A hire firm rents crop-spraying drones to farmers and spraying contractors by the day. It needs a folding, battery-powered multirotor sprayer. Customers load it into a van, set it up in the field with wet gloves, and bring it back knocked about. It works in rain and spray drift and is rinsed with a low-pressure hose every evening. A drone lost with a full tank of chemical is the firm's worst case, so one stopped motor must not bring it down. Arms broken in hire must be exchangeable at the depot with ordinary hand tools.

The firm already owns chargers and battery packs, and the machine must take these packs: 44.4 V, 22 Ah, 206 × 128 × 91 mm, 6 kg. The nozzles must take the usual quarter-turn caps with 110° flat fan tips.

| Need | Target or limit |
|---|---|
| Yearly volume | 200 machines |
| Spray liquid carried | 20 kg |
| Mass with battery, tank empty | 30 kg |
| Folded, ready for the van | 1,200 × 1,400 mm floor, 850 mm high |
| One motor stopped, tank full | stays in controlled flight |
| Time to spray out a full tank | 4 min at most |
| One battery charge | one full tank plus 2 min of transit, a quarter of the charge left |
| Folded to ready, one person, no tools | 5 min |
| Exchange of a broken arm at the depot | 45 min |
| Rain, spray drift, daily rinsing | no loss of function |
| Works cost | 7,000 US dollars |

The designer's answer:

**What has to be lifted**

The liquid is 20 kg and the pack 6 kg. My mass budget for the rest is 6.5 kg of body, 2 of landing gear, 2 of tank, 1.3 of pumps and 1.1 of electronics. Each arm with its motor, propeller and nozzles adds 1.9 kg. With eight arms that makes about 34 kg dry, against the 30 asked. I size everything for 54 kg in the air.

**Six rotors or eight**

The stopped motor decides this. Take motors of 15 kg peak thrust. With six rotors, a dead one forces the opposite one to idle, and four carry 50.2/4 = 12.6 kg each, two arms' mass being saved. That leaves little for control, and least on a tired pack. With eight, the load and the yaw torque can both balance: 6 kg on the rotor opposite, 10.5 on each of the two at right angles, and 8.9 and 4.6 on the pairs between. Eight it is, with neighbours turning opposite ways.

Propellers of 800 mm on a circle of about 2,220 mm clear each other by 34 mm. In hover each gives 66 N. The ideal power is 66 N × 7.3 m/s = 485 W, or about 650 W at the shaft. At 3,000 rpm that is 2.1 N m, against 2.5 rated. Full thrust takes 15/6.75 times as much, 4.6 N m against 5 peak.

Full thrust also needs about 4,470 rpm, and at 100 rpm/V the motor reaches only 4,440 unloaded at 44.4 V. The full 15 kg is therefore there at best on a fresh pack. The 10.5 kg of the motor-out case needs about 3,740 rpm.

**Folding into a van**

Booms that fold downward fail at once: they are 608 mm long from the hinge face to the rotor's axis, and their axis stands 570 mm above the ground. They must fold flat. Four fixed box-section stubs run out on the diagonals, and each ends in a knuckle with two booms. Booms from neighbouring corners fold towards each other and lie side by side, 45.6 mm between axes, held by a snap clip.

The stub is 40 × 50 × 2 mm aluminium. At full thrust two rotors bend it with 2 × 147 N × 0.774 m = 228 N m at the outer body bolts, about 66 MPa with the bolt holes taken out.

The boom is a 40 × 37 mm carbon tube. At 70 GPa it is no stiffer than aluminium, but it weighs 158 g instead of 277, which saves nearly 1 kg over eight. Where the root's spigot ends inside it, 147 N × 0.488 m gives 43 MPa.

**A hinge that must not rattle**

An over-centre latch would be quicker. But 0.1 mm of play across a 41.6 mm joint face becomes 1.5 mm at the rotor, and hire machines wear. So the two end faces butt, and a fluted collar slides over the joint and screws onto an M44 × 1.5 thread, just under five turns by hand. It wedges on a 20° cone, and in its last third of a turn it squeezes an O-ring that keeps it from shaking loose. The 6 mm pin only guides the boom and carries it while folded. If the collar alone carried the 91 N m, it would see 31 MPa at its thread relief.

**Motor, controller and propeller**

An extruded clamp grips the boom's end. Its shelf holds and cools the controller, under a milled aluminium case. Four long M4 screws draw motor, case pillars and shelf together, so thrust bypasses the small case screws. The blades fold on bushed bolts between hub and strap. Their pull at top speed is estimated at 2.9 kN, which is 15 MPa on the 190 mm² of the eye and still to be tested.

**Carrying the liquid**

The tank hangs between the legs with the battery on top, so both heavy loads sit near the middle. Two 16 mm crossbars take it through four brackets. Tank, liquid, battery and pumps put 76 N on each front bracket, the more heavily loaded pair, 112 mm in from the bar's support: 8.5 N m and 38 MPa in bending, or 83 MPa at the 2.2 g of full thrust.

A wide spray bar would need its own folds. Instead each motor carries a short leg with two nozzles on a yoke that turns by hand for packing. Sixteen tips of 0.395 L/min at 3 bar give 6.3 L/min, so one 5 L/min pump is too small and I fit two.

**470 A among wet chemicals**

Hover takes 8 × 650 W / 0.8 / 44.4 V, about 150 A; full thrust takes about 470 A. Two 16 × 3 mm copper bars (10 A/mm²) join the battery socket to a distribution board. Socket, bars and board lie in a formed tub between the body plates. It is sealed by foam and breathes through a mesh patch behind the chin, so the seals bear no pressure. The lower plate's window, 92 mm wide, would let a jet from below reach that patch. So a folded aluminium splash guard, 100 mm wide, is glued to the tub above the vent and hangs in front of it, down to 2.6 mm above the plate. The steepest straight jet that gets under it meets the tub 11 mm below the vent, and air still passes below and at both ends. Each motor's leads run inside stub, knuckle and boom, where nothing can snag them in flight. Hoses run below, in clips.

**What 200 a year and 7,000 dollars allow**

The cost aim rules out carbon plates and large injection moulds. The body plates are laser-cut 2 mm aluminium, and the hood, rear cover and chin are vacuum-formed ASA, which asks for draft and round corners. The tank is rotomoulded polyethylene; its threaded necks are turned and spin-welded in, so its mould stays plain. Knuckles and hubs are machined without moulds or dies. Only what repeats earns an injection mould or an extrusion die, such as the 1,600 yokes and 3,200 blades a year, in glass-filled nylon, and the 1,600 extruded clamps. Motors, controllers, pumps, nozzles and fittings are bought.

**Building it and mending it**

The lower plate takes the tub, the board and the stubs with their knuckles, and the upper plate closes them. The tank is dressed on the bench with bars and pumps, and the legs close round it. Each boom is built complete, then pinned on, inner ones first. Covers, propellers and battery follow.

To change a boom, the depot removes hood and rear cover (a latch and five screws) and the knuckle lid, unplugs the leads and draws them out, and pulls the hose from its tee. The motor plug passes the 18 mm lead way. Then a set screw is loosened and the pin pushed out from below.

**Check against the brief**

- Volume: the processes suit 200 a year.
- Liquid, 20 kg: met; the tank holds 20 litres, and hovering at 54 kg takes 2.1 N m of each motor's rated 2.5.
- Mass, 30 kg: missed. The budget gives 34 kg before leads and hoses. Aluminium plates are part of the price. With the pack out, two people lift about 28 kg. I know no cheap way to save 4 kg, so I ask the buyer: may it weigh 34 kg plus leads and hoses?
- Folded size, 1,200 × 1,400 × 850 mm: met, about 1,080 × 1,230 × 732 mm with blades and nozzle yokes laid in.
- One motor stopped: missed where a short stops it, since that can stop all eight. Otherwise thrust suffices on paper; to be tested in flight. Two motors then give about 3.2 N m and two more 2.7, all above their rated 2.5, so the pilot must land soon; how soon is still to be worked out from their heating.
- Spray-out: 20/6.3 = 3.2 min with 3 bar at every tip; to be tested.
- One charge: 5.2 min at 150 A uses 13 Ah and leaves about 40%; to be tested.
- Set-up in 5 min and arm exchange in 45 min: to be tested. Drawing the leads is the slow part of an exchange.
- Rain and rinsing: to be tested. The motor windings are open, and varnish on them must still be added to the motor's specification.
- Battery and nozzle caps: met in size. The 206 mm pack lies between posts 208 mm apart, with 128 mm of height for its 91, and the nozzles are bought for quarter-turn caps with 110° tips. I still have to ask the firm whether its packs can take my plug and give 470 A.
- Works cost: not costed yet; every part must be priced before release. Aluminium plates, formed covers and the plain tank mould serve it.

Weak spots: nothing senses a collar left loose, so the hirer must check all eight. One missed could let a boom fold in flight, so a switch at each collar must block starting until it is screwed home. Against the firm's worst case, a drone lost with a full tank, this is a miss. The switch's place, its seal and its lead through the knuckle are still to be worked out, and the flight controller has one socket free for all eight. The motor branches have no fuse but the pack's, so one short could stop all eight motors. Each branch needs its own fuse, sized to carry full thrust and tested to blow before the pack's fuse or protection board cuts off the other seven. Still to be worked out are its type, which must carry 59 A and break the pack's short-circuit current at 50 V, and its place on the board. The flow meter reads only one pump's half, so a failure of the other pump goes unseen. A second meter and a socket for it must be added, unless the buyer agrees to do without; that question is open.

The model that follows doesn't have the switches or fuses yet, and I won't release it without both.

design.py (build123d, millimetres) builds the pieces and their assembly, and ends with product, the parts list, where each made piece names the folder of its shop programs. Part 1 of 4:

FILE: design.py
"""Folding eight-rotor crop sprayer, standing folded on its skids."""
import math
from collections import defaultdict, namedtuple
from functools import cache

from build123d import *


def sin(a): return math.sin(math.radians(a))
def cos(a): return math.cos(math.radians(a))
def tan(a): return math.tan(math.radians(a))
def polar(r, a): return r * cos(a), r * sin(a)
def both(half): return [*half, *[(-x, y) for x, y in half[::-1] if x]]
def four(x, y): return [(x, y), (-x, y), (-x, -y), (x, -y)]


UP, DOWN, OUT, BACK, LEFT, RIGHT = (0, 0, 1), (0, 0, -1), (1, 0, 0), (-1, 0, 0), (0, 1, 0), (0, -1, 0)
BASE = (Align.CENTER, Align.CENTER, Align.MIN)
PITCH = {3: 0.5, 4: 0.7, 5: 0.8, 8: 1.25, 12: 1.75}
CLEAR = {3: 3.4, 4: 4.5, 5: 5.5}
CLINCH_D = 4.2  # the hole for an M3 clinch nut
FOAM_T, FOAM_GAP, FOAM_W = 2, 1.4, 8  # closed-cell EPDM seals: free, squeezed, wide
ALU, SHEET, PROFILE, HARD_ALU, STAINLESS = "aluminium 6061-T6", "aluminium 5052-H32", "aluminium 6063-T6", "aluminium 7075-T6", "stainless steel 303"
NYLON, ACETAL, RUBBER = "PA6-GF30", "acetal (POM)", "rubber FKM"
Bore = namedtuple("Bore", "at way d depth thread", defaults=[0])  # thread: the tapped length, 0 in a plain hole

# ---------------------------------------------------------------- body
BOOM_Z, PLATE_T = 570, 2
STUB_W, STUB_H, STUB_WALL, STUB_R, STUB_FROM, STUB_L = 40, 50, 2, 3, 140, 345
FLOOR_Z, DECK_Z = BOOM_Z - STUB_H / 2 - PLATE_T, BOOM_Z + STUB_H / 2 + PLATE_T  # under the lower plate, on the upper one
CORNERS = (-45, 45, 135, 225)
STUB_FIX = [(x, y) for x in (15, 108) for y in (-12.5, 12.5)]
PROP_D, PROP_WALL, PROP_L = 8, 1.2, STUB_H - STUB_WALL  # sleeves keep the bolts from crushing a stub, and tie each leg to both plates
PROP_PILOT_D, PROP_PILOT_L, PROP_BORE = 6, 4, 4.3  # a leg sleeve's pilot passes the lower plate and locates the leg socket
SPACER_D, SPACERS = 8, [*four(60, 224), *four(188, 55)]
HATCH_R, GROMMETS, GROMMET_D = 95, [(-127, 16), (127, 16)], 18  # beside the battery's way out
GROMMET_WAYS = [(-3.4, 1.4, 2.5), (3.4, 1.4, 2.5), (0, 1.4, 2.5), (0, -2.2, 2.5)]  # place and size of a pump's three leads and a sensor's
NOSE_WINDOW = (-168, 92, 96)  # y, width and length; it lightens the lower plate, and a spanner reaches the latch through it
BAY_PLAN, BAY_CORNER, BAY_WALL, BAY_H = both([(74, -114), (150, -38), (150, 38), (46, 142), (46, 216)]), 12, 2, STUB_H - FOAM_GAP  # the closed tub round the live parts
BAY_DRAFT, BAY_EDGE, BAY_WINDOW = 3, 5, (74, 32)
STUB_PORT_D, MAST_PORT_D, MAST_PORT_Y = 24, 10, -4
VENT_PORT_D, BAY_VENT = 10, (19, 0.4)  # bay, canopy and barometer breathe through a mesh patch, sheltered behind the chin
GUARD_W, GUARD_T, GUARD = 100, 1, [(-22, 6), (8, 6), (8, 0), (18, 0)]  # wider than the nose window, it keeps jets from below off the vent; places up the tub's wall and out of it
LEAD_D, LEAD_APART, SIGNAL_D, PAIR_OFF = 4.6, 4.5, 2.5, 3.5  # a boom's two 12 AWG leads, each in a glass-braid sleeve, and its signal lead between them
STUB_WAYS = [(x, y, LEAD_D if y else SIGNAL_D) for x in (-PAIR_OFF, PAIR_OFF) for y in (-LEAD_APART, 0, LEAD_APART)]
SOCKET_AT, SOCKET_SIZE, SOCKET_SCREW = (0, 192), (46, 20), 30  # anti-spark battery socket
BODY_TEE_X, TEE_TAB, TEE_DROP = 160, 14, 9  # hose tees under the plate and the stubs
MAST_AT, MAST_D, MAST_TOP = (224, -20), 5, 718
FOOT_D, FOOT_H, FOOT_SEAT = 10, 70, 18  # the mast's foot stands on the lower plate and passes the upper one

# ---------------------------------------------------------------- canopy
CANOPY_PLAN = [(130, -245), (176, -206), (208, -170), (208, -85), (150, -70), (112, -20), (112, 70), (150, 118), (208, 132), (208, 172), (176, 208), (120, 250)]
ROOF_X, ROOF_SLOPE = (0, 34, 68, 102, 140, 180, 230), (0, 0.2, 0.2, 0.65, 0.4, 0.1, 0.1)
ROOF = [(-265, (13, 13, 13, 13, 12, 11, 10)), (-175, (47, 49, 50, 44, 35, 31, 27)), (-85, (71, 75, 78, 67, 51, 47, 44)), (0, (85, 89, 93, 78, 55, 48, 43)),
        (90, (80, 83, 85, 74, 52, 42, 35)), (180, (55, 57, 58, 51, 37, 29, 23)), (270, (19, 19, 19, 18, 16, 15, 14))]  # y, heights over the upper plate
SHELL_T, CHIN_T, SHELL_GAP, SHELL_DRAFT, SHELL_CORNER, SHELL_EDGE, SEAM_Y, CHIN_END = 2.2, 2, 0.4, 4, 24, 8, 45, -216
LAP, LAP_GAP, LAP_SEAL_W, LAP_SLOPE = 15, 1, 10, 35  # the hood laps over a step of the rear cover, on a foam tape
SEAM_R, SEAM_Z = 130, -35  # mean radius and centre of the canopy's arch at the seam
SHELL_SCREW_Z, LATCH_Z, KEEPER_Z, CUSHION_T = 9, (-28, -16), 8, 1
KEEPER_D, KEEPER_HEAD, KEEPER_H, HOOK_D = 7, 10, 8, 3
HOOD_FIX = [((208, -128), 0), ((-208, -128), 180)]  # place on the rim, outward heading
COVER_FIX = [((208, 157), 0), ((-208, 157), 180), ((0, 250), 90)]
ANGLE_W, ANGLE_T, ANGLE_FOOT, ANGLE_H, ANGLE_HOLE = 12, 2, 18, 14, 13  # canopy angles

# ---------------------------------------------------------------- knuckle, hinge and boom
KNUCKLE_R, SPREAD, BUTT, SHOULDER, KNUCKLE_HALF = 525, 41, 50, 30, 23
PLUG_FROM, PLUG_L, PLUG_PLAY, PLUG_BORE = STUB_FROM + STUB_L - KNUCKLE_R, 60, 0.3, 30  # epoxy fills the play, and bears 1.6 MPa at full thrust
PLUG_SCREWS, PLUG_ROWS = (10, 24), (17, -17)
WELL_AT, WELL_D, WELL_DEPTH, LID_T, LID_SCREWS = (6, 0), 36, 42, 1.5, [(-22, 0), (8, 29), (8, -29)]
PILOT_D, THREAD_D, THREAD_PITCH, THREAD_FROM, THREAD_TO, RELIEF_D = 41.6, 44, 1.5, 32.5, 39.5, 41  # M44 x 1.5
PIN_OFF, PIN_D, PIN_L, BUSH_D, HINGE_BUSH_L, TONGUE, FORK, FORK_R, NOTCH, CUTTER_R = 12, 6, 28, 8, 8, 16, 18.2, 5, 10.2, 3.2
BUSH_PRESS = 0.04  # a hinge bush's interference in its reamed seat
BUSH_FLANGE, BUSH_LEAD_IN = (12, 1), 0.4  # the bushes stop on their flanges in an 8 H7 seat
PIN_FLOOR, PIN_MOUTH, PIN_PUNCH, PIN_SCREW_Z, PIN_SCREW_WAY = -13.6, (7, 15), 3, 12, -30  # the pin slips into 6 H7 down to a floor; a set screw keeps it
LOCK_RING = (RELIEF_D, THREAD_FROM - SHOULDER)  # the collar's last third of a turn squeezes this O-ring, which keeps it from shaking loose
WAY_D, WAY_OFF, WAY_L, WAY_EDGE, WAY_FLOOR = 18, -5, 44, 0.75, 0.1  # the leads pass beside the lug over chamfered edges, and their plugs go through
LUG_R, PIN_R = PILOT_D / 2 - PIN_OFF, PIN_D / 2 - 0.01
TUBE_D, TUBE_WALL, TUBE_FROM, TUBE_L, BOOM_L = 40, 1.5, 69, 565, 608
HEAD_L, NECK_D, ROOT_L, ROOT_FLOOR, SLEEVE_D, SLEEVE_L, SLEEVE_SCREWS = 26, 36.9, 120, 18, 44, 28, (8, 20)
COLLAR_L, COLLAR_D, GRIP_D, GRIP_L, LIP, FLUTES, FLUTE_D = 50, 48, 50, 30, 6, 18, 8
SEAT_CONE = 20  # the collar wedges on a cone of the root, which takes the play out of the locked hinge
FLUTE_AT = (COLLAR_D + FLUTE_D) / 2 + 0.1
COLLAR_TRAVEL = TUBE_FROM - LIP - HEAD_L
SKEW = 3.6  # folded booms lie this far off the side, so that they pass each other
ROOT_OUT = [(NECK_D / 2 - 1, ROOT_L), (NECK_D / 2, ROOT_L - 1), (NECK_D / 2, HEAD_L), (PILOT_D / 2, HEAD_L - (PILOT_D - NECK_D) / 2 / tan(SEAT_CONE)), (PILOT_D / 2, -LUG_R)]
ROOT_IN = [(16.5, ROOT_L), (16, ROOT_L - 0.5), (16, TUBE_FROM + SLEEVE_L), (15, TUBE_FROM + SLEEVE_L - 2), (15, ROOT_FLOOR)]
COLLAR_OUT = [(COLLAR_D / 2 - 0.5, 0), (COLLAR_D / 2, 0.5), (COLLAR_D / 2, COLLAR_L - GRIP_L - 1), (GRIP_D / 2, COLLAR_L - GRIP_L), (GRIP_D / 2, COLLAR_L - 1), (GRIP_D / 2 - 1, COLLAR_L)]
COLLAR_THREAD, COLLAR_RELIEF, COLLAR_BORE, LIP_D = 9, 12, 41.7, 37.1
DRAG_RING, DRAG_AT, DRAG_GROOVE = (36.5, 1.5), COLLAR_L - 2.5, (39.4, 2)  # an O-ring drags on the neck, so that a drawn-back collar stays there
COLLAR_IN = [(THREAD_D / 2, 0), (THREAD_D / 2, COLLAR_THREAD), (22.2, COLLAR_THREAD), (22.2, COLLAR_RELIEF), (COLLAR_BORE / 2, COLLAR_RELIEF),
             *[(d / 2, COLLAR_L - LIP - (d - NECK_D) / 2 / tan(SEAT_CONE)) for d in (COLLAR_BORE, LIP_D)], (LIP_D / 2, COLLAR_L)]
SLEEVE_OUT = [(SLEEVE_D / 2 - 0.5, SLEEVE_L), (SLEEVE_D / 2, SLEEVE_L - 0.5), (SLEEVE_D / 2, 0.5), (SLEEVE_D / 2 - 0.5, 0)]
SLEEVE_IN = [(20.45, SLEEVE_L), (20.05, SLEEVE_L - 0.4), (20.05, 0)]
CLIPS, HOSE_DROP = (107, 505), 30
FOLD_CLIP_AT, FOLD_CLIP_W, FOLD_CLIP_WALL = 270, 36, 2  # the clear band round each pair of folded booms
JAW_WALL, JAW_MOUTH, JAW_PINCH = 4.5, 36, 0.4  # its jaws, 64 Shore D, snap round the outer boom, and let go at about 20 N

# ---------------------------------------------------------------- motor base; x from the rotor's axis along the boom
RING_D, RING_FROM, LUGS_TO, LUGS_Y, SLIT_Y, LUGS_Z, CLAMP_SCREWS = 46, -44, 19, (-10, 13), (7, 8.5), -32, (-34, 0)
CASE_FROM, CASE_TO, CASE_W, CASE_Z, CASE_H, CASE_END, CASE_SIDE, CASE_SCREW = -74, 38, 48, 21, 20, 3, 2.5, 16.5
SHELF_T, SHELF_W, LEAD_HOLE, LENS_SCREW_X = 6, 42.8, (13, 18), 30
CLOCK_ANGLE, CLOCK_HOLE = 20, 4.1  # a screw through each side of the ring and the tube sets the rotor upright
WINDOW_W, WINDOW_Z, WINDOW_Y, ACCESS_D = 8, (-9, 11), 13, 7.5  # two slots in each side of the ring; the motor's screws go up through them
PILLAR_D = 8  # round each motor screw, the case stands on the shelf
COVER_X, COVER_SIZE, COVER_SCREW, PHASE_SLOT = -61, (26, 34, 17), 11, (-63.5, 13, 16)
ESC_X, ESC_SIZE, ESC_WINGS, ESC_SINK = -34, (70, 26, 14), (42, 40), 3.5  # the controller lies in a pocket of the shelf, and is wider behind the pillars
PHASE_D, PHASE_Z, PHASE_YS, PHASE_SOCKET, PHASE_PLUG_L, MOTOR_PORT = 3.5, 3.2, (-4.1, 0, 4.1), (10, 13), 6, 46  # the phase leads run straight into the motor's fixed base
LENS_H, LENS_R, LENS_WALL, LENS_SPIGOT, LAMP_SEAT, LAMP_D, BOARD_T, LAMP_LEADS = 15, 20.8, 2.5, 8.5, -4, 35.4, 1.6, 9
LENS_RIBS = (12, 1.8, 0.4, 8)  # count, width, height, inner radius
MOTOR_D, MOTOR_H, FOOT_PCD, HUB_PCD = 88, 37, 50, 31
FOOT_HOLES = [polar(FOOT_PCD / 2, a) for a in CORNERS]
WINDOW_X = [x for x, y in FOOT_HOLES if y > 0]
HUB_HOLES = [polar(HUB_PCD / 2, a) for a in CORNERS]

# ---------------------------------------------------------------- propeller
HUB_EDGE, CASE_EDGE = 0.5, 0.8
BLADE_AT, HUB_W, HUB_D, HUB_H, HUB_PILOT, STRAP_W, STRAP_WAIST, STRAP_T = 31, 27, 40, 11, 10, 24, 14, 3
EYE_R, EYE_T, WASHER_D, WASHER_T, BLADE_BUSH, SHANK_W = 17, 10, 26, 1, 12, 24
CORE_W, CORE_DEPTH, CORE_TO, CORE_APART = 3, 4.8, 41, 6.5  # grooves core out the root from below
EYE_FLOAT, EYE_PLAY = 0.3, 0.05  # the eye lies between two flat washers with this end float, which lets it swell, and this play on its bush
WAVE_D, WAVE_GAP, WAVE_INTO = 18, 1.4, 0.2  # a wave spring in a recess of the hub presses the lower washer with 30 N; it is drawn a little into it
# along the blade, leading edge, trailing edge, thickness, land at each edge, pitch angle, camber in per cent
BLADE = [*[(x, SHANK_W / 2, -SHANK_W / 2, EYE_T, EYE_T, EYE_T, 0, 0) for x in (0, 18)], (32, 13, -19, 7.5, 4.6, 4.2, 6, 1.5), (47, 16, -32, 5.6, 1.6, 1.4, 12, 3), (64, 19.5, -41, 4.8, 0.8, 0.8, 14, 4),
         (95, 23, -42, 4.5, 0.6, 0.8, 14, 4), (150, 24, -36, 4.3, 0.6, 0.8, 12, 4), (220, 21, -28, 3.8, 0.6, 0.8, 9.5, 4), (300, 16, -20, 3, 0.6, 0.8, 7.5, 4), (345, 14, -15, 2.4, 0.6, 0.8, 6.5, 4),
         (369, 8, -8, 1.7, 0.6, 0.8, 6, 4)]
# NACA four-digit section: share of the chord from the nose, of the thickness, and of the camber
AEROFOIL = [(0, 0, 0), (0.02, 0.39, 0.1), (0.08, 0.72, 0.36), (0.18, 0.93, 0.7), (0.32, 1, 0.96), (0.5, 0.88, 0.97), (0.73, 0.55, 0.7), (1, 0, 0)]
BLADE_SWING = 107  # from spread until the shank meets a hub screw's head

# ---------------------------------------------------------------- nozzle leg
STEM_L, STEM_D, STEM_FLANGE, STEM_SCREW, STEM_BOSS, SPIGOT_D, SPIGOT_TIP, YOKE_HUB = 97, 20, 40, 15, 9, 14, 12, 22
ARM_REACH, ARM_W, ARM_H, ARM_TOP, EYE_Z, ARM_WALL, TEE_OFF, MOULD_DRAFT = 152, 17, 16, -6, -42, 2.5, 21, 1
ARM_SLOT = (100, 16, 7)  # place, length and width
YOKE_SWING, STOP_RIB, STOP_POST = 120, (11.5, 7), (13.5, 10)  # each way from spraying, until the yoke's post meets a rib of the stem: radius and half angle
DISC, DISC_GAP, DISC_INTO, SWIVEL_WASHER_T = (18, 9.2, 0.45), 0.7, 0.2, 1.2  # a disc spring presses the yoke with 200 N; it is drawn a little into it
NOZZLE_L, FITTING_H, COUPLER_H, PUSH_IN = 38, 25, 36, 16  # an 8 mm push-in port takes 16 mm of hose or stem

# ---------------------------------------------------------------- landing gear; u along the skid, v up the leaning plane of its legs
TRACK, SKID_Z, LEAN, RAKE, SKID_U, SKID_BEND, LEG_D, LEG_WALL, BAR_D, BAR_WALL = 700, 15, 23, 58.5, 546, 90, 20, 1.5, 16, 1.5
TEE_V, TEE_L, TEE_W, TEE_T, TEE_ARM, TEE_GAP, TEE_SCREW, BRACE_SCREW, BRACE_GAP, JOINT_GAP = 334, 66, 28, 15, 48, 0.2, 16, 36, 18, 0.5
TOP_V = (FLOOR_Z - SKID_Z) / cos(LEAN)
TEE_U = SKID_U - TEE_V / tan(RAKE)
BRACE_X, BAR_Z, BAR_Y, BAR_SEAT, BAR_SCREW = TRACK / 2 - TEE_V * sin(LEAN), SKID_Z + TEE_V * cos(LEAN), 250, 11, 27
BRACE_L, BAR_L = 2 * (TEE_U - BRACE_GAP), 2 * (BRACE_X - BAR_SEAT)  # side braces behind the legs
CUP_D, CUP_L, CUP_SEAT, CUP_BOLT, CUP_SCREWS = 32, 58, 24, 44, [(12, 0), (-2, 8), (-2, -8)]
CUP_TILT = math.degrees(math.acos(cos(LEAN) * sin(RAKE)))
CUP_TWIST = math.degrees(math.acos(cos(LEAN) * cos(RAKE) / sin(CUP_TILT)))  # between the tee's screws and the socket's level line
LEG_L = (TOP_V - TEE_V) / sin(RAKE) - CUP_SEAT - JOINT_GAP
PAD_U, PAD_L, PAD_BORE = 288, 115, LEG_D - 0.6
CUP_MOUTH = 30
CUP_OUT = [(CUP_MOUTH / 2 - 0.5, -CUP_L), (CUP_MOUTH / 2, 0.5 - CUP_L), (CUP_MOUTH / 2, -34), (CUP_D / 2, -CUP_SEAT), (CUP_D / 2, 13)]
CUP_IN = [(10.55, -CUP_L), (10.05, 0.5 - CUP_L), (10.05, -CUP_SEAT)]
BAR_TEE_D = 25
BAR_TEE_OUT = [(BAR_TEE_D / 2 - 1, 36), (BAR_TEE_D / 2, 35), (BAR_TEE_D / 2, -13), (BAR_TEE_D / 2 - 1, -14)]
BAR_TEE_IN = [(8.55, 36), (8.05, 35.5), (8.05, BAR_SEAT)]
BRACKET_X, BRACKET_W, BRACKET_REACH, BRACKET_SCREW, BAR_CAP_T = 107, 18, 62, (4.5, 12.5), 6

# ---------------------------------------------------------------- tank
TANK_WALL, TANK_EDGE, LEDGE_Z, TANK_DECK, TANK_TOP, SPOUT_TOP, SUMP_Z = 3, 9, 330, 410, 475, 468, 165
TANK_PLAN = both([(165, -205), (218, -150), (218, 150), (165, 205)])
TANK_FRONT = both([(188, LEDGE_Z), (230, 372), (230, TANK_TOP)])
TANK_SIDE = [(-220, 320), (220, 320), (220, TANK_DECK), (-62, TANK_DECK), (-85, 490), (-220, 490)]  # battery deck
FUNNEL_FRONT = both([(74, SUMP_Z), (163, 286), (182, 350)])
FUNNEL_SIDE = [(-98, 155), (8, 155), (48, 360), (-172, 360), (-166, 286)]
SPOUT_FRONT = both([(40, 290), (62, 425), (62, SPOUT_TOP)])
SPOUT_SIDE = [(-110, 270), (-110, 480), (-301, 480), (-301, 428), (-150, 270)]
KEEL_SECTION, KEEL_FOOT, KEEL_LEAN, KEEL_L = [(0, 0), (50, 40), (-50, 40)], (-129, 176), 18, 110
FUNNEL_BOSS = (34, 113)  # two small spare bosses beside the keel: x, and the way up the funnel's front
FILLER_Y, FILLER_D, FILLER_TOP, SUMP_Y, SUMP_D, SUMP_END, NECK_THREAD, NECK_PITCH = -248, 76, 494, -46, 60, 143, 15, 3
NECK_FLANGE, NECK_WALL, NECK_STEP = 2.5, 6, 3  # the necks are spin-welded into the tank
INSERT_D, INSERT_FLANGE = 11, 3  # spin-welded bosses
TRAY_Y, TRAY_SIZE, TRAY_T, TRAY_LIP, TRAY_SCREW, STRAP_X = 22, (400, 136), 2, 14, (188, 48), 55  # the tray reaches the tank's side walls
BATTERY = (206, 128, 91)
TRAY_POSTS = four(BATTERY[0] / 2 + SPACER_D / 2 + 1, 40)  # they guide the battery
TRAY_BACK, RAMP_L, RAMP_ANGLE, STRAP_SLOT = 80, 13, 12, (28, 4)  # the battery slides out backward by its handle, down a ramp
PUMP_PLATE_Y, PUMP_PLATE, PUMP_PLATE_SCREW, PUMP_X, PUMP_DROP = 115, (274, 104, 4), (128, 40), 75, 42
PUMP_FOOT_Y = -22  # the foot lies over the slim motor, where a driver passes
PUMP_SCREWS = [(x, PUMP_FOOT_Y + y) for x, y in four(27, 20)]
CAP_T, CAP_DEPTH, CAP_RELIEF, GASKET_T, SEAL_T, OUTLET_X, FLOAT_X = 5, 16, 5, 2, 1.6, -12, 13  # a cap squeezes its gasket by a fifth
PORT_SEAL, PORT_GAP = 1.5, 1.2  # a sealing washer, free and squeezed
CAP_FLUTES, CAP_FLUTE_D, CAP_GRIP, METER_X, LEAD_CLIP = 12, 12, 14, 176, 16.5

# ---------------------------------------------------------------- distribution board
BOARD_W, BOARD_CUT, BOARD_LIFT, STANDOFF_D, BOARD_SCREWS = 150, 22, 10, 6, four(66, 16)
MOTOR_SOCKETS = [(62, 11 * side) for side in (-1, 1)]  # along and across each diagonal
SMALL_SOCKETS = [(-22, -64), (0, -64), (22, -64)]
BUS_X, BUS_W, BUS_T, BUS_BOLTS, FEED_HOLE, POWER_BOARD_T = 13, 16, 3, (22, 54), 5.3, 2  # two copper bars, 10 apart, are soldered and bolted to their lands
BUS_CLEAR = 2  # the plus plane on top keeps this far from the bare minus bar, out to the board's edge
FEED_PADS, FEED_LAND = [(x, y) for x in (-BUS_X, BUS_X) for y in BUS_BOLTS], (BUS_W, BUS_BOLTS[1] - BUS_BOLTS[0])
XT60, XT30 = (7.2, 4.5), (5, 1.8)  # pitch and size of the holes that these plugs take


# ================================================================ features
def turned(profile, axis=Axis.Z, mode=Mode.ADD):
    """Revolves (radius, place along the axis) corners."""
    with BuildSketch(Plane.XZ) as section:
        Polygon(*(profile if axis == Axis.Z else [(a, r) for r, a in profile]), align=None)
    revolve(section.sketch, axis, mode=mode)


def drilled(bores):
    for b in bores:
        with Locations(Plane(b.at, z_dir=b.way)):
            if b.thread < b.depth:
                Cylinder((b.d - PITCH[b.d] if b.thread else b.d) / 2, b.depth, align=BASE, mode=Mode.SUBTRACT)
            if b.thread:
                Cylinder(b.d / 2, b.thread, align=BASE, mode=Mode.SUBTRACT)


def outline(corners, plane=Plane.XY, radius=0, inset=0):
    with BuildSketch(plane) as shape:
        Polygon(*corners, align=None)
        if radius:
            fillet(shape.vertices(), radius)
        if inset:
            offset(amount=-inset, kind=Kind.INTERSECTION)
    return shape.sketch


def pipe(outside, inside, length, start=0):
    turned([(inside / 2, start), (outside / 2, start), (outside / 2, start + length), (inside / 2, start + length)])


def cross_screw(z, d, outside, way=OUT):
    """Clear through the near wall of a round socket, tapped in the far one."""
    w = Vector(way)
    return [Bore(tuple(Vector(0, 0, z) - w * outside / 2), way, CLEAR[d], outside / 2), Bore((0, 0, z), way, d, outside / 2 + 3, outside / 2 + 3)]


def cross_hole(z, d, outside, heading=0):
    return Bore((*polar(-outside / 2, heading), z), (*polar(1, heading), 0), d, outside + 2)


# ================================================================ frames
def corner(k): return Rot(0, 0, CORNERS[k]) * Pos(KNUCKLE_R, 0, BOOM_Z)
def branch(side): return Rot(0, 0, side * SPREAD) * Pos(BUTT, 0, 0)
def gear(k): return Rot(0, 0, 180 * k) * Plane((TRACK / 2, 0, SKID_Z), x_dir=LEFT, z_dir=(cos(LEAN), 0, sin(LEAN))).location
def tee_frame(k, end): return gear(k) * Rot(0, 180 * end, 0) * Pos(-TEE_U, TEE_V, 0)
def facing(at, way): return Plane(at, z_dir=way).location
def spot(frame, x=0, y=0, z=0): return (frame * Pos(x, y, z)).position
def heading(frame, way): return spot(frame, *way) - frame.position
def along_leg(k, end, s): return tee_frame(k, end) * Plane((*polar(s, RAKE), 0), x_dir=UP, z_dir=(*polar(1, RAKE), 0)).location


def cup_frame(k, end):
    top = along_leg(k, end, LEG_L + CUP_SEAT + JOINT_GAP)
    axis = heading(top, UP)
    return Plane(top.position, x_dir=Vector(UP) - axis * axis.Z, z_dir=axis).location


def rim_frame(at, way): return Pos(*at, DECK_Z) * Rot(0, 0, way)


LEGS = [(k, end) for k in (0, 1) for end in (0, 1)]
CUP_FACE = Rot(0, CUP_TILT, 0)
STUB_BOLTS = [spot(Rot(0, 0, a), STUB_FROM + x, y) for a in CORNERS for x, y in STUB_FIX]
CUP_HOLES = [spot(cup_frame(*leg) * CUP_FACE, *p) for leg in LEGS for p in CUP_SCREWS]
WALL_IN = SHELL_T / cos(SHELL_DRAFT)
ANGLE_HOLES = [spot(rim_frame(*f), -WALL_IN - ANGLE_HOLE) for f in HOOD_FIX + COVER_FIX]


# ================================================================ body
def plate_plan(nose):
    half = [p for p in CANOPY_PLAN if p[0] > 160 or abs(p[1]) > 200]
    return both([(x - nose / 2, y + nose) if y < -200 else (x, y) for x, y in half if abs(y) > 150])


def mast_tab():
    with BuildSketch() as tab:
        with Locations((MAST_AT[0] - 17, MAST_AT[1])):
            SlotOverall(56, 22)
    return tab.sketch


@cache
def make_lower_plate():
    with BuildPart() as plate:
        with BuildSketch():
            add(outline(plate_plan(12), radius=SHELL_CORNER))
            add(mast_tab())
            with Locations(*[(p.X, p.Y) for p in STUB_BOLTS], MAST_AT):
                Circle(CLEAR[5] / 2, mode=Mode.SUBTRACT)
            with Locations(*SPACERS):
                Circle(CLEAR[4] / 2, mode=Mode.SUBTRACT)
            with Locations(*[(p.X, p.Y) for p in CUP_HOLES]):
                Circle(PROP_PILOT_D / 2 + 0.1, mode=Mode.SUBTRACT)
            with Locations((0, NOSE_WINDOW[0])):
                RectangleRounded(*NOSE_WINDOW[1:], 15, mode=Mode.SUBTRACT)
            with Locations(*BOARD_SCREWS):
                Circle(CLEAR[3] / 2, mode=Mode.SUBTRACT)
            with Locations(*GROMMETS):
                Circle(GROMMET_D / 2, mode=Mode.SUBTRACT)
            with Locations(SOCKET_AT):
                RectangleRounded(SOCKET_SIZE[0] + 1, SOCKET_SIZE[1] + 1, 1, mode=Mode.SUBTRACT)
        extrude(amount=PLATE_T)
        drilled(LOWER_NUTS)
    return plate.part


LOWER_NUTS = [Bore((SOCKET_AT[0] + x, SOCKET_AT[1], 0), UP, CLINCH_D, 3) for x in (-SOCKET_SCREW, SOCKET_SCREW)]
LOWER_NUTS += [Bore((x, 0, PLATE_T), DOWN, CLINCH_D, 3) for x in (-BODY_TEE_X, BODY_TEE_X)]
UPPER_NUTS = [Bore((p.X, p.Y, 0), UP, CLINCH_D, 3) for p in ANGLE_HOLES]


@cache
def make_upper_plate():
    with BuildPart() as plate:
        with BuildSketch():
            add(outline(plate_plan(0), radius=SHELL_CORNER))
            add(mast_tab())
            add(outline([polar(HATCH_R, 22.5 + 45 * k) for k in range(8)], radius=15), mode=Mode.SUBTRACT)
            with Locations(*[(p.X, p.Y) for p in STUB_BOLTS]):
                Circle(CLEAR[5] / 2, mode=Mode.SUBTRACT)
            with Locations(*SPACERS, *[(p.X, p.Y) for p in CUP_HOLES]):
                Circle(CLEAR[4] / 2, mode=Mode.SUBTRACT)
            with Locations(MAST_AT):
                Circle(FOOT_D / 2 + 0.15, mode=Mode.SUBTRACT)
        extrude(amount=PLATE_T)
        drilled(UPPER_NUTS)
    return plate.part


SPACER_OUT = [(SPACER_D / 2 - 0.4, STUB_H), (SPACER_D / 2, STUB_H - 0.4), (SPACER_D / 2, 0.4), (SPACER_D / 2 - 0.4, 0)]
SPACER_BORES = [Bore((0, 0, STUB_H), DOWN, 4, 15, 12), Bore((0, 0, 0), UP, 4, 15, 12)]


@cache
def make_spacer():
    with BuildPart() as spacer:
        turned([(0, STUB_H), *SPACER_OUT, (0, 0)])
        drilled(SPACER_BORES)
    return spacer.part


STUB_BORES = [*[Bore((*p, s * STUB_H / 2), (0, 0, -s), d, 4) for p in STUB_FIX for s, d in ((1, PROP_D + 0.1), (-1, CLEAR[5]))],
              *[Bore((STUB_L - x, STUB_W / 2, z), RIGHT, CLEAR[4], STUB_W + 2) for x in PLUG_SCREWS for z in PLUG_ROWS], Bore((STUB_L - PLUG_SCREWS[0], 0, -STUB_H / 2), UP, CLEAR[3], 4)]


@cache
def make_stub():
    with BuildPart() as stub:
        with BuildSketch(Plane.YZ):
            RectangleRounded(STUB_W, STUB_H, STUB_R)
            RectangleRounded(STUB_W - 2 * STUB_WALL, STUB_H - 2 * STUB_WALL, STUB_R - STUB_WALL, mode=Mode.SUBTRACT)
        extrude(amount=STUB_L)
        drilled(STUB_BORES)
    return stub.part


@cache
def make_stub_sleeve():
    with BuildPart() as sleeve:
        pipe(PROP_D, PROP_D - 2 * PROP_WALL, PROP_L)
    return sleeve.part


PROP_OUT = [(PROP_PILOT_D / 2 - 0.4, -PROP_PILOT_L), (PROP_PILOT_D / 2, 0.4 - PROP_PILOT_L), (PROP_PILOT_D / 2, 0), (PROP_D / 2, 0), (PROP_D / 2, STUB_H)]


@cache
def make_leg_sleeve():
    with BuildPart() as sleeve:
        turned([(PROP_BORE / 2, -PROP_PILOT_L), *PROP_OUT, (PROP_BORE / 2, STUB_H)])
    return sleeve.part


def bay_port(reach, y=0):
    """On the inside of the tub's wall: z into the bay, y up."""
    x = reach - BAY_WALL / cos(BAY_DRAFT) - (BAY_H - STUB_H / 2) * tan(BAY_DRAFT)
    return Plane((x, y, STUB_H / 2), x_dir=RIGHT, z_dir=(-cos(BAY_DRAFT), 0, sin(BAY_DRAFT))).location


STUB_PORTS, MAST_PORT = [Rot(0, 0, a) * bay_port(sum(BAY_PLAN[2]) * cos(45)) for a in CORNERS], bay_port(BAY_PLAN[2][0], MAST_PORT_Y)
VENT_PORT = Rot(0, 0, -90) * bay_port(-BAY_PLAN[0][1])
BAY_BORES = [*[Bore(tuple(spot(port, z=-BAY_WALL - 1)), tuple(heading(port, UP)), d, BAY_WALL + 2) for ports, d in ((STUB_PORTS, STUB_PORT_D), ([MAST_PORT], MAST_PORT_D), ([VENT_PORT], VENT_PORT_D)) for port in ports],
             *[Bore((*p, -1), UP, d, BAY_WALL + 2) for places, d in ((BOARD_SCREWS, STANDOFF_D + 0.2), (GROMMETS, GROMMET_D + 7)) for p in places]]


def bay_skin(wall):
    above = 5 * wall
    with BuildPart() as skin:
        rim = outline(BAY_PLAN, Plane.XY.offset(BAY_H + above), BAY_CORNER, wall / cos(BAY_DRAFT) - above * tan(BAY_DRAFT))
        extrude(rim, amount=above + BAY_H - wall, dir=DOWN, taper=BAY_DRAFT)
        fillet(skin.faces().sort_by(Axis.Z)[0].edges(), BAY_EDGE - wall)
    return skin.part


def bay_window():
    with BuildSketch() as window:
        with Locations(SOCKET_AT):
            RectangleRounded(*BAY_WINDOW, 5.2)
    return window.sketch


@cache
def make_bay_tub():
    """Located by the board's standoffs, with sealant round them and every other opening of its floor; its rim presses into a foam seal under the upper plate."""
    with BuildPart() as tub:
        add(bay_skin(0))
        add(bay_skin(BAY_WALL), mode=Mode.SUBTRACT)
        extrude(bay_window(), amount=BAY_WALL, dir=UP, mode=Mode.SUBTRACT)
        drilled(BAY_BORES)
    return tub.part


@cache
def make_splash_guard():
    """y up the tub's front wall, z out of it."""
    with BuildPart() as guard:
        with BuildSketch(Plane.YZ):
            with BuildLine():
                FilletPolyline(*GUARD, radius=2 * GUARD_T)
                offset(amount=GUARD_T, side=Side.LEFT)
            make_face()
        extrude(amount=GUARD_W / 2, both=True)
    return guard.part


@cache
def make_bay_seal():
    with BuildPart() as seal:
        with BuildSketch():
            add(outline(BAY_PLAN, radius=BAY_CORNER, inset=(BAY_WALL - FOAM_W) / 2))
            add(outline(BAY_PLAN, radius=BAY_CORNER, inset=(BAY_WALL + FOAM_W) / 2), mode=Mode.SUBTRACT)
        extrude(amount=FOAM_T, dir=UP)
    return seal.part


FOOT_OUT = [(FOOT_D / 2 - 0.4, FOOT_H), (FOOT_D / 2, FOOT_H - 0.4), (FOOT_D / 2, 0.4), (FOOT_D / 2 - 0.4, 0)]
FOOT_BORES = [Bore((0, 0, FOOT_H), DOWN, MAST_D + 0.1, FOOT_SEAT), Bore((0, 0, 0), UP, 5, 13, 10)]
MAST_L = MAST_TOP - (FLOOR_Z + PLATE_T + FOOT_H - FOOT_SEAT)


@cache
def make_mast_foot():
    with BuildPart() as foot:
        turned([(0, FOOT_H), *FOOT_OUT, (0, 0)])
        drilled(FOOT_BORES)
    return foot.part


@cache
def make_mast():
    with BuildPart() as mast:
        Cylinder(MAST_D / 2, MAST_L, align=BASE)
    return mast.part


MOTOR_SOCKET_AT = [Rot(0, 0, a) * Pos(*p) * Rot(0, 0, 90) for a in CORNERS for p in MOTOR_SOCKETS]
SMALL_SOCKET_AT = [Pos(*p) for p in SMALL_SOCKETS]


def board_plan():
    a, b = BOARD_W / 2, BOARD_W / 2 - BOARD_CUT
    return both([(b, -a), (a, -b), (a, b), (b, a)])


@cache
def make_distribution_board():
    with BuildPart() as board:
        with BuildSketch():
            Polygon(*board_plan(), align=None)
            with Locations(*BOARD_SCREWS):
                Circle(1.6, mode=Mode.SUBTRACT)
            with Locations(*FEED_PADS):
                Circle(FEED_HOLE / 2, mode=Mode.SUBTRACT)
            for places, (pitch, d) in ((MOTOR_SOCKET_AT, XT60), (SMALL_SOCKET_AT, XT30)):
                with Locations(*places), GridLocations(pitch, 0, 2, 1):
                    Circle(d / 2, mode=Mode.SUBTRACT)
        extrude(amount=POWER_BOARD_T)
    return board.part


@cache
def make_bus_bar():
    start, end = BUS_BOLTS[0] - FEED_LAND[1] / 2, SOCKET_AT[1] + BUS_W / 2
    with BuildPart() as bar:
        with BuildSketch():
            with Locations((0, (start + end) / 2)):
                RectangleRounded(BUS_W, end - start, 2)
            with Locations(*[(0, y) for y in (*BUS_BOLTS, SOCKET_AT[1])]):
                Circle(CLEAR[5] / 2, mode=Mode.SUBTRACT)
        extrude(amount=BUS_T)
    return bar.part


# ================================================================ canopy
@cache
def canopy_skin(wall):
    """The canopy's outer form, or the room inside a wall; z from the upper plate. The room reaches below the rim."""
    below = 5 * wall
    with BuildPart() as roof:
        for y, heights in ROOF:
            with BuildSketch(Plane.XZ.offset(-y)):
                with BuildLine():
                    crown = Spline(*both([(x, z - wall * math.hypot(1, across * heights[3] / 78, y / 600)) for x, z, across in zip(ROOF_X, heights, ROOF_SLOPE)][::-1]))
                    Polyline(crown @ 1, (-ROOF_X[-1], -20), (ROOF_X[-1], -20), crown @ 0)
                make_face()
        loft()
    with BuildPart() as skin:
        rim = outline(both(CANOPY_PLAN), Plane.XY.offset(-below), SHELL_CORNER, wall / cos(SHELL_DRAFT) - below * tan(SHELL_DRAFT))
        extrude(rim, amount=115, dir=UP, taper=SHELL_DRAFT)
        add(roof.part, mode=Mode.INTERSECT)
        fillet(skin.faces().sort_by(Axis.Z)[-1].edges(), SHELL_EDGE - wall)
    return skin.part


def wall_frame(at, way, z, lean=SHELL_DRAFT):
    """On the outside of a canopy wall, z out of it, x down it."""
    return Pos(*at, 0) * Rot(0, 0, way) * Pos(-z * tan(lean), 0, z) * Rot(0, 90 - lean, 0)


def wall_bore(frame, d): return Bore(tuple(frame.position), tuple(heading(frame, DOWN)), d, SHELL_T + 2)


NOSE = ((0, CANOPY_PLAN[0][1]), -90)
KEEPER_FRAME = wall_frame(*NOSE, KEEPER_Z)
LATCH_FRAMES = [wall_frame(*NOSE, z, -SHELL_DRAFT) for z in LATCH_Z]
HOOD_BORES = [*[wall_bore(wall_frame(*f, SHELL_SCREW_Z), CLEAR[3]) for f in HOOD_FIX], wall_bore(KEEPER_FRAME, CLEAR[3])]
COVER_BORES = [wall_bore(wall_frame(*f, SHELL_SCREW_Z), CLEAR[3]) for f in COVER_FIX]
CHIN_BORES = [*[wall_bore(f, CLEAR[3]) for f in LATCH_FRAMES], *[Bore((x, y, -STUB_H - PLATE_T - CHIN_T), UP, CLEAR[4], 4) for x, y in SPACERS if y < CHIN_END]]


@cache
def canopy_shell():
    with BuildPart() as shell:
        add(canopy_skin(0))
        add(canopy_skin(SHELL_T), mode=Mode.SUBTRACT)
        split(bisect_by=Plane.XY.offset(FOAM_GAP), keep=Keep.TOP)
    return shell.part


@cache
def make_hood():
    with BuildPart() as hood:
        add(canopy_shell())
        split(bisect_by=Plane.XZ.offset(SHELL_GAP - SEAM_Y), keep=Keep.TOP)
        drilled(HOOD_BORES)
    return hood.part


LAP_OUT, LAP_IN = SHELL_T + LAP_GAP, 2 * SHELL_T + LAP_GAP


def canopy_slice(wall, start, end):
    with BuildPart() as part:
        add(canopy_skin(wall))
        with Locations((0, (start + end) / 2, 0)):
            Box(500, end - start, 300, mode=Mode.INTERSECT)
    return part.part


def behind_step(wall):
    """The canopy behind the slope that rises from the lap."""
    section = canopy_skin(LAP_OUT).intersect(Plane.XZ.offset(-SEAM_Y)).faces()[0]
    start = SHELL_GAP + wall / sin(LAP_SLOPE)
    with BuildPart() as part:
        loft([Pos(0, start + y, 0) * scale(section, 1 + y * tan(LAP_SLOPE) / SEAM_R, about=(0, SEAM_Y, SEAM_Z), mode=Mode.PRIVATE) for y in (-6, 10)])
        with Locations((0, SEAM_Y + start + 9, 0)):
            Box(500, 300, 300, align=(Align.CENTER, Align.MIN, Align.CENTER))
        add(canopy_skin(wall), mode=Mode.INTERSECT)
    return part.part


@cache
def rear_room():
    with BuildPart() as room:
        add(canopy_skin(LAP_IN))
        add(behind_step(SHELL_T))
    return room.part


@cache
def make_rear_cover():
    with BuildPart() as cover:
        add(behind_step(0))
        add(canopy_slice(LAP_OUT, SEAM_Y - LAP, SEAM_Y + LAP))
        add(rear_room(), mode=Mode.SUBTRACT)
        split(bisect_by=Plane.XY.offset(FOAM_GAP), keep=Keep.TOP)
        drilled(COVER_BORES)
    return cover.part


@cache
def make_seam_seal():
    """Foam tape on the rear cover's step, as the hood squeezes it."""
    start = SEAM_Y - (LAP + LAP_SEAL_W) / 2
    with BuildPart() as seal:
        add(canopy_slice(SHELL_T, start, start + LAP_SEAL_W))
        add(canopy_skin(LAP_OUT), mode=Mode.SUBTRACT)
        split(bisect_by=Plane.XY.offset(FOAM_T), keep=Keep.TOP)
    return seal.part


@cache
def make_canopy_seal():
    with BuildPart() as seal:
        with BuildSketch():
            add(outline(both(CANOPY_PLAN), radius=SHELL_CORNER))
            add(outline(both(CANOPY_PLAN), radius=SHELL_CORNER, inset=FOAM_W), mode=Mode.SUBTRACT)
            with Locations(*[Pos(*at) * Rot(0, 0, way) * Pos(-WALL_IN - 0.4, 0) for at, way in HOOD_FIX + COVER_FIX]):
                Rectangle(FOAM_W, ANGLE_W + 1, align=(Align.MAX, Align.CENTER), mode=Mode.SUBTRACT)
        extrude(amount=FOAM_T)
    return seal.part


def chin_skin(wall):
    """z from the underside of the upper plate."""
    above = 5 * wall
    with BuildPart() as skin:
        rim = outline(both([*CANOPY_PLAN[:3], (CANOPY_PLAN[2][0], -120)]), Plane.XY.offset(above), SHELL_CORNER, wall / cos(SHELL_DRAFT) - above * tan(SHELL_DRAFT))
        extrude(rim, amount=above + STUB_H + PLATE_T + CHIN_T - wall, dir=DOWN, taper=SHELL_DRAFT)
        fillet(skin.faces().sort_by(Axis.Z)[0].edges(), SHELL_EDGE - wall)
    return skin.part


@cache
def make_chin():
    with BuildPart() as chin:
        add(chin_skin(0))
        add(chin_skin(CHIN_T), mode=Mode.SUBTRACT)
        split(bisect_by=Plane.XZ.offset(-CHIN_END), keep=Keep.TOP)
        split(bisect_by=Plane.XY.offset(-SHELL_GAP), keep=Keep.BOTTOM)
        drilled(CHIN_BORES)
    return chin.part


ANGLE_SEAT = Vector(-SHELL_SCREW_Z * tan(SHELL_DRAFT) + SHELL_T * sin(SHELL_DRAFT) * tan(SHELL_DRAFT), 0, SHELL_SCREW_Z - SHELL_T * sin(SHELL_DRAFT))
ANGLE_WAY = Vector(cos(SHELL_DRAFT), 0, sin(SHELL_DRAFT))
ANGLE_BORE = [Bore(tuple(ANGLE_SEAT), tuple(-ANGLE_WAY), CLINCH_D, 3)]
ANGLE_NUT = [Bore(tuple(ANGLE_SEAT - ANGLE_WAY * ANGLE_T), tuple(ANGLE_WAY), CLINCH_D, 3)]


@cache
def make_canopy_angle():
    """x outward from the corner between plate and wall."""
    with BuildPart() as angle:
        with BuildSketch(Plane.XZ):
            with BuildLine():
                FilletPolyline((-ANGLE_FOOT, 0), (0, 0), polar(ANGLE_H, 90 + SHELL_DRAFT), radius=2 * ANGLE_T)
                offset(amount=ANGLE_T, side=Side.LEFT)
            make_face()
        extrude(amount=ANGLE_W / 2, both=True)
        drilled([Bore((-ANGLE_HOLE, 0, 0), UP, CLEAR[3], 3), *ANGLE_BORE])
    return angle.part


# ================================================================ knuckle, hinge and boom
def lug_plan(way):
    """One half of a hinge from above: all that lies behind its butt face, and the round lug on the pin. way: +1 the boom's half."""
    with BuildSketch() as plan:
        with Locations((way * 65, 0)):
            Rectangle(130, 60)
        with Locations((0, PIN_OFF)):
            Circle(LUG_R)
        fillet(plan.vertices().sort_by_distance((0, PIN_OFF - LUG_R, 0))[0], CUTTER_R)
    return plan.sketch


def knuckle_plan(inset=0, tail=PLUG_FROM):
    ear = spot(Rot(0, 0, SPREAD), SHOULDER, KNUCKLE_HALF)
    waist = ear.X - (ear.Y - STUB_W / 2) / tan(SPREAD)
    half = [(tail, STUB_W / 2), (waist, STUB_W / 2), (ear.X, ear.Y)]
    with BuildSketch() as plan:
        Polygon(*[(x, -y) for x, y in half], (SHOULDER / cos(SPREAD), 0), *half[::-1], align=None)
        fillet(plan.vertices().filter_by_position(Axis.X, waist - 1, waist + 1), 10)
        if inset:
            offset(amount=-inset, kind=Kind.INTERSECTION)
    return plan.sketch


SPIGOT = [(0, SHOULDER), (RELIEF_D / 2, SHOULDER), (RELIEF_D / 2, THREAD_FROM), (THREAD_D / 2, THREAD_FROM), (THREAD_D / 2, THREAD_TO), (PILOT_D / 2, THREAD_TO), (PILOT_D / 2, BUTT + LUG_R), (0, BUTT + LUG_R)]
PLUG_W, PLUG_H, PLUG_LEAD_IN = STUB_W - 2 * STUB_WALL - PLUG_PLAY, STUB_H - 2 * STUB_WALL - PLUG_PLAY, 1
LID_TAPS = [Bore((*p, STUB_H / 2), DOWN, 3, 10, 8) for p in LID_SCREWS]
PLUG_TAPS = [Bore((PLUG_FROM - x, s * PLUG_W / 2, z), (0, -s, 0), 4, 12, 9.5) for x in PLUG_SCREWS for z in PLUG_ROWS for s in (1, -1)]
TEE_TAP = Bore((PLUG_FROM - PLUG_SCREWS[0], 0, -PLUG_H / 2), UP, 3, 9, 9)
WELL_DRAIN = Bore((*WELL_AT, -STUB_H / 2), UP, 3, 10)
PLUG_WAY = Bore((PLUG_FROM - PLUG_L, 0, 0), OUT, PLUG_BORE, PLUG_L - PLUG_FROM)


def plug_section():
    with BuildSketch(Plane.YZ.offset(PLUG_FROM)) as section:
        RectangleRounded(PLUG_W, PLUG_H, 2)
    return section.sketch


def spigot_way(side): return Bore(tuple(spot(branch(side), LUG_R, side * WAY_OFF)), tuple(heading(branch(side), BACK)), WAY_D, WAY_L)
def pin_frame(side): return branch(side) * Pos(0, side * PIN_OFF, 0)


def pin_tap(side):
    mouth = pin_frame(side) * Rot(0, 0, side * PIN_SCREW_WAY) * Pos(LUG_R, 0, PIN_SCREW_Z)
    return Bore(tuple(mouth.position), tuple(heading(mouth, BACK)), 3, LUG_R + 1, LUG_R - 1)


PIN_HOLE = [(0, -STUB_H / 2), (PIN_PUNCH / 2, -STUB_H / 2), (PIN_PUNCH / 2, PIN_FLOOR), (PIN_D / 2 - 0.1, PIN_FLOOR), (PIN_D / 2 - 0.1, PIN_FLOOR + 0.5), (PIN_D / 2, PIN_FLOOR + 0.5),
            (PIN_D / 2, PIN_MOUTH[1] - 0.3), (PIN_MOUTH[0] / 2, PIN_MOUTH[1]), (PIN_MOUTH[0] / 2, STUB_H / 2), (0, STUB_H / 2)]


def way_mouth(start, floor):
    """A counterbore from start along x, whose cone chamfers the leads' way at floor."""
    r, into = WAY_D / 2 + WAY_EDGE, math.copysign(WAY_EDGE / tan(59), floor - start)
    return Pos(0, WAY_OFF, 0) * Rot(0, 90, 0) * make_round((0, start), (r, start), (r, floor), (WAY_D / 2, floor + into), (0, floor + into))


@cache
def make_knuckle():
    with BuildPart() as spigot:
        turned([(r, x - BUTT) for r, x in SPIGOT], Axis.X)
        with BuildSketch(Plane.YZ.offset(-NOTCH)):
            with Locations((-FORK_R, 0)):
                RectangleRounded(40, FORK, FORK_R, align=(Align.MIN, Align.CENTER))
        extrude(amount=NOTCH + LUG_R, mode=Mode.SUBTRACT)
        extrude(lug_plan(-1), amount=30, both=True, mode=Mode.INTERSECT)
        add(way_mouth(LUG_R, WAY_FLOOR - NOTCH), mode=Mode.SUBTRACT)
    with BuildPart() as knuckle:
        extrude(knuckle_plan(), amount=STUB_H / 2, both=True)
        extrude(plug_section(), amount=PLUG_L, dir=BACK)
        chamfer(knuckle.faces().sort_by(Axis.X)[0].edges(), PLUG_LEAD_IN)
        with Locations(branch(1), branch(-1) * Rot(180, 0, 0)):
            add(spigot.part)
        with Locations(pin_frame(1), pin_frame(-1)):
            add(make_round(*PIN_HOLE), mode=Mode.SUBTRACT)
        drilled([Bore((*WELL_AT, STUB_H / 2), DOWN, WELL_D, WELL_DEPTH), WELL_DRAIN, PLUG_WAY, TEE_TAP, spigot_way(1), spigot_way(-1), pin_tap(1), pin_tap(-1), *LID_TAPS, *PLUG_TAPS])
    return knuckle.part


@cache
def make_knuckle_lid():
    with BuildPart() as lid:
        with BuildSketch() as plan:
            add(knuckle_plan(0.5, -30))
            with Locations(*LID_SCREWS):
                Circle(CLEAR[3] / 2, mode=Mode.SUBTRACT)
        extrude(amount=LID_T)
    return lid.part


def root_notch():
    with BuildSketch() as notch:
        with Locations((NOTCH - 15, 15)):
            RectangleRounded(30, 30, CUTTER_R)
    return notch.sketch


ROOT_WAY = Bore((-LUG_R, WAY_OFF, 0), OUT, WAY_D, LUG_R + ROOT_FLOOR + 1)
ROOT_TAPS = [Bore((TUBE_FROM + x, 0, -s * NECK_D / 2), (0, 0, s), 4, 8, 8) for x in SLEEVE_SCREWS for s in (1, -1)]


@cache
def make_boom_root():
    with BuildPart() as root:
        turned([*ROOT_OUT, (0, -LUG_R), (0, ROOT_FLOOR), *ROOT_IN[::-1]], Axis.X)
        extrude(lug_plan(1), amount=30, both=True, mode=Mode.INTERSECT)
        for way in (1, -1):
            extrude(Pos(0, 0, way * TONGUE / 2) * root_notch(), amount=20, dir=(0, 0, way), mode=Mode.SUBTRACT)
        with Locations((0, PIN_OFF, 0)):
            mouth = [(BUSH_D / 2, TONGUE / 2 - BUSH_LEAD_IN), (BUSH_D / 2 + BUSH_LEAD_IN, TONGUE / 2), (0, TONGUE / 2)]
            add(make_round(*[(r, -z) for r, z in mouth[::-1]], *mouth), mode=Mode.SUBTRACT)
        add(way_mouth(-LUG_R, WAY_FLOOR), mode=Mode.SUBTRACT)
        drilled([ROOT_WAY, *ROOT_TAPS])
    return root.part


@cache
def make_lock_collar():
    with BuildPart() as collar:
        turned(COLLAR_OUT + COLLAR_IN[::-1])
        with Locations((0, 0, DRAG_AT)):
            Cylinder(DRAG_GROOVE[0] / 2, DRAG_GROOVE[1], mode=Mode.SUBTRACT)
        with PolarLocations(FLUTE_AT, FLUTES):
            Cylinder(FLUTE_D / 2, COLLAR_L, align=BASE, mode=Mode.SUBTRACT)
    return collar.part


def sleeve_bores(outside): return [Bore((outside / 2, 0, z), BACK, CLEAR[4], 6) for z in SLEEVE_SCREWS]

@cache
def make_boom_sleeve():
    with BuildPart() as sleeve:
        turned(SLEEVE_OUT + SLEEVE_IN[::-1])
        drilled(sleeve_bores(SLEEVE_D))
    return sleeve.part


CLOCK_TAPS = [Bore((0, *polar(RING_D / 2, a)), (0, *polar(-1, a)), 4, 6, 6) for a in (CLOCK_ANGLE, 180 - CLOCK_ANGLE)]
TUBE_BORES = [*sleeve_bores(TUBE_D), *[Bore((-b.at[2], b.at[1], BOOM_L - TUBE_FROM), (-b.way[2], b.way[1], 0), CLOCK_HOLE, 6) for b in CLOCK_TAPS]]


@cache
def make_boom_tube():
    """Stock woven carbon tube, which its supplier cuts and drills. The notch lets the motor base slide on with its leads."""
    with BuildPart() as tube:
        pipe(TUBE_D, TUBE_D - 2 * TUBE_WALL, TUBE_L)
        with BuildSketch(Plane.YZ):
            SlotCenterPoint((0, TUBE_L), (0, BOOM_L - TUBE_FROM + LEAD_HOLE[0]), LEAD_HOLE[1])
        extrude(amount=-TUBE_D, mode=Mode.SUBTRACT)
        drilled(TUBE_BORES)
    return tube.part


def fold_clip_section():
    """The ring on the inner boom at the origin, the jaws toward +x."""
    apart = abs((boom_frame(BOOMS[1]).inverse() * boom_frame(BOOMS[0])).position.Y)
    r = (TUBE_D - JAW_PINCH + JAW_WALL) / 2
    mouth = math.degrees(math.asin((JAW_MOUTH + JAW_WALL) / 2 / r))
    with BuildSketch() as section:
        SlotArc(Edge.make_circle(r, Plane.XY.shift_origin((apart, 0, 0)), mouth, 360 - mouth), JAW_WALL)
        Circle(TUBE_D / 2 + FOLD_CLIP_WALL)
        fillet(section.vertices().filter_by_position(Axis.X, apart / 3, apart / 2), 3)
        Circle(TUBE_D / 2 + 0.05, mode=Mode.SUBTRACT)
    return section.sketch


@cache
def make_boom_clip():
    with BuildPart() as clip:
        extrude(fold_clip_section(), amount=FOLD_CLIP_W / 2, both=True)
    return clip.part


# ================================================================ motor base
SHELF_FROM, SHELF_TO = CASE_FROM + CASE_END + 0.05, CASE_TO - CASE_END - 0.05
SHELF_TAPS = [Bore((x, y, CASE_Z + SHELF_T / 2), way, 3, 10, 8) for x, way in ((SHELF_FROM, OUT), (SHELF_TO, BACK)) for y in (-CASE_SCREW, CASE_SCREW)]
CLAMP_Z = (LUGS_Z - TUBE_D / 2 - 1) / 2
CLAMP_BORES = [*[Bore((x, LUGS_Y[1], CLAMP_Z), RIGHT, CLEAR[4], LUGS_Y[1] - SLIT_Y[1] + 0.2) for x in CLAMP_SCREWS],
               *[Bore((x, SLIT_Y[0], CLAMP_Z), RIGHT, 4, 20, 20) for x in CLAMP_SCREWS],
               *[Bore((x, 0, LUGS_Z), UP, 4, 9.5, 8.2) for x in (-STEM_SCREW, STEM_SCREW)],
               *[Bore((LENS_SCREW_X, s * RING_D / 2, 0), (0, -s, 0), 3, 6, 6) for s in (1, -1)]]


LEAD_BORE = Bore((LEAD_HOLE[0], 0, CASE_Z + SHELF_T), DOWN, LEAD_HOLE[1], 14)
MOTOR_BORES = [Bore((*p, CASE_Z), UP, CLEAR[4], SHELF_T + 1) for p in FOOT_HOLES]
ACCESS_BORES = [Bore((*p, -RING_D / 2), UP, ACCESS_D, RING_D / 2 + CASE_Z) for p in FOOT_HOLES]


def clamp_section(lugs=True, slit=True):
    with BuildSketch(Plane.YZ) as section:
        Circle(RING_D / 2)
        with Locations((0, CASE_Z)):
            Rectangle(SHELF_W, SHELF_T, align=(Align.CENTER, Align.MIN))
            Rectangle(26, 6, align=(Align.CENTER, Align.MAX))
        if lugs:
            Polygon((LUGS_Y[0], -15), (LUGS_Y[0], LUGS_Z), (SLIT_Y[0], LUGS_Z), (SLIT_Y[0], LUGS_Z + 0.6), (LUGS_Y[1], LUGS_Z + 0.6), (LUGS_Y[1], -15), align=None)
        Circle(TUBE_D / 2, mode=Mode.SUBTRACT)
        if slit:
            with Locations((SLIT_Y[0], -10)):
                Rectangle(SLIT_Y[1] - SLIT_Y[0], 30, align=(Align.MIN, Align.MAX), mode=Mode.SUBTRACT)
    return section.sketch


def shelf_plan():
    with BuildSketch() as plan:
        with Locations(((SHELF_FROM + SHELF_TO) / 2, 0)):
            RectangleRounded(SHELF_TO - SHELF_FROM, SHELF_W, CUTTER_R)
    return plan.sketch


def controller_pocket():
    with BuildSketch() as plan:
        with Locations((ESC_X, 0)):
            RectangleRounded(ESC_SIZE[0] + 0.6, ESC_SIZE[1] + 0.6, CUTTER_R)
    return plan.sketch


@cache
def make_tube_clamp():
    with BuildPart() as clamp:
        extrude(Pos(RING_FROM, 0, 0) * clamp_section(), amount=LUGS_TO - RING_FROM, dir=OUT)
        extrude(Pos(LUGS_TO, 0, 0) * clamp_section(False), amount=SHELF_TO - LUGS_TO, dir=OUT)
        with Locations((0, 0, CASE_Z)):
            Box(200, 60, 10, align=BASE, mode=Mode.SUBTRACT)
        extrude(Pos(0, 0, CASE_Z) * shelf_plan(), amount=SHELF_T, dir=UP)
        with BuildSketch(Plane.XZ.offset(WINDOW_Y), Plane.XZ.offset(-WINDOW_Y - RING_D / 2)):
            for x in WINDOW_X:
                SlotCenterPoint((x, sum(WINDOW_Z) / 2), (x, WINDOW_Z[1]), WINDOW_W)
        extrude(amount=RING_D / 2, mode=Mode.SUBTRACT)
        extrude(Pos(0, 0, CASE_Z + SHELF_T) * controller_pocket(), amount=ESC_SINK, dir=DOWN, mode=Mode.SUBTRACT)
        drilled([LEAD_BORE, *SHELF_TAPS, *CLAMP_BORES, *CLOCK_TAPS, *MOTOR_BORES, *ACCESS_BORES])
    return clamp.part


CASE_TOP = CASE_Z + CASE_H
CASE_HOLES = [Bore((*p, CASE_Z + SHELF_T), UP, CLEAR[4], CASE_H - SHELF_T + 1) for p in FOOT_HOLES]
COVER_TAPS = [Bore((COVER_X, y, CASE_TOP), DOWN, 3, CASE_END + 0.5, CASE_END + 0.5) for y in (-COVER_SCREW, COVER_SCREW)]
CASE_END_HOLES = [Bore((CASE_FROM if b.way == OUT else CASE_TO, *b.at[1:]), b.way, CLEAR[3], 5) for b in SHELF_TAPS]


def case_plan(room=False):
    with BuildSketch() as plan:
        with Locations(((CASE_FROM + CASE_TO) / 2, 0)):
            RectangleRounded(CASE_TO - CASE_FROM - 2 * CASE_END * room, CASE_W - 2 * CASE_SIDE * room, CUTTER_R if room else 2)
    return plan.sketch


def case_bay():
    """The room above the shelf, between the four pillars."""
    wall = CASE_W / 2 - CASE_SIDE
    with BuildSketch() as bay:
        add(case_plan(True))
        for x, y in FOOT_HOLES:
            SlotCenterPoint((x, math.copysign(CASE_W, y)), (x, y), PILLAR_D, mode=Mode.SUBTRACT)
        fillet([v for v in bay.vertices() if abs(v.X) < FOOT_PCD / 2 and abs(v.Y) > wall - 0.1], CUTTER_R)
    return bay.sketch


def phase_slot():
    with BuildSketch() as slot:
        with Locations((PHASE_SLOT[0], 0)):
            RectangleRounded(*PHASE_SLOT[1:], CUTTER_R)
    return slot.sketch


@cache
def make_controller_case():
    with BuildPart() as case:
        extrude(Pos(0, 0, CASE_Z) * case_plan(), amount=CASE_H, dir=UP)
        chamfer(case.faces().sort_by(Axis.Z)[-1].edges(), CASE_EDGE)
        extrude(Pos(0, 0, CASE_Z) * case_plan(True), amount=SHELF_T, dir=UP, mode=Mode.SUBTRACT)
        extrude(Pos(0, 0, CASE_Z) * case_bay(), amount=CASE_H - CASE_END, dir=UP, mode=Mode.SUBTRACT)
        extrude(phase_slot(), amount=CASE_TOP, dir=UP, mode=Mode.SUBTRACT)
        drilled(CASE_HOLES + COVER_TAPS + CASE_END_HOLES)
    return case.part


def cover_form(wall):
    with BuildPart() as form:
        with BuildSketch():
            RectangleRounded(COVER_SIZE[0] - 2 * wall, COVER_SIZE[1] - 2 * wall, 4 - wall)
        extrude(amount=COVER_SIZE[2] - wall, taper=2)
        fillet(form.faces().sort_by(Axis.Z)[-1].edges(), 2.6 - wall)
    return form.part
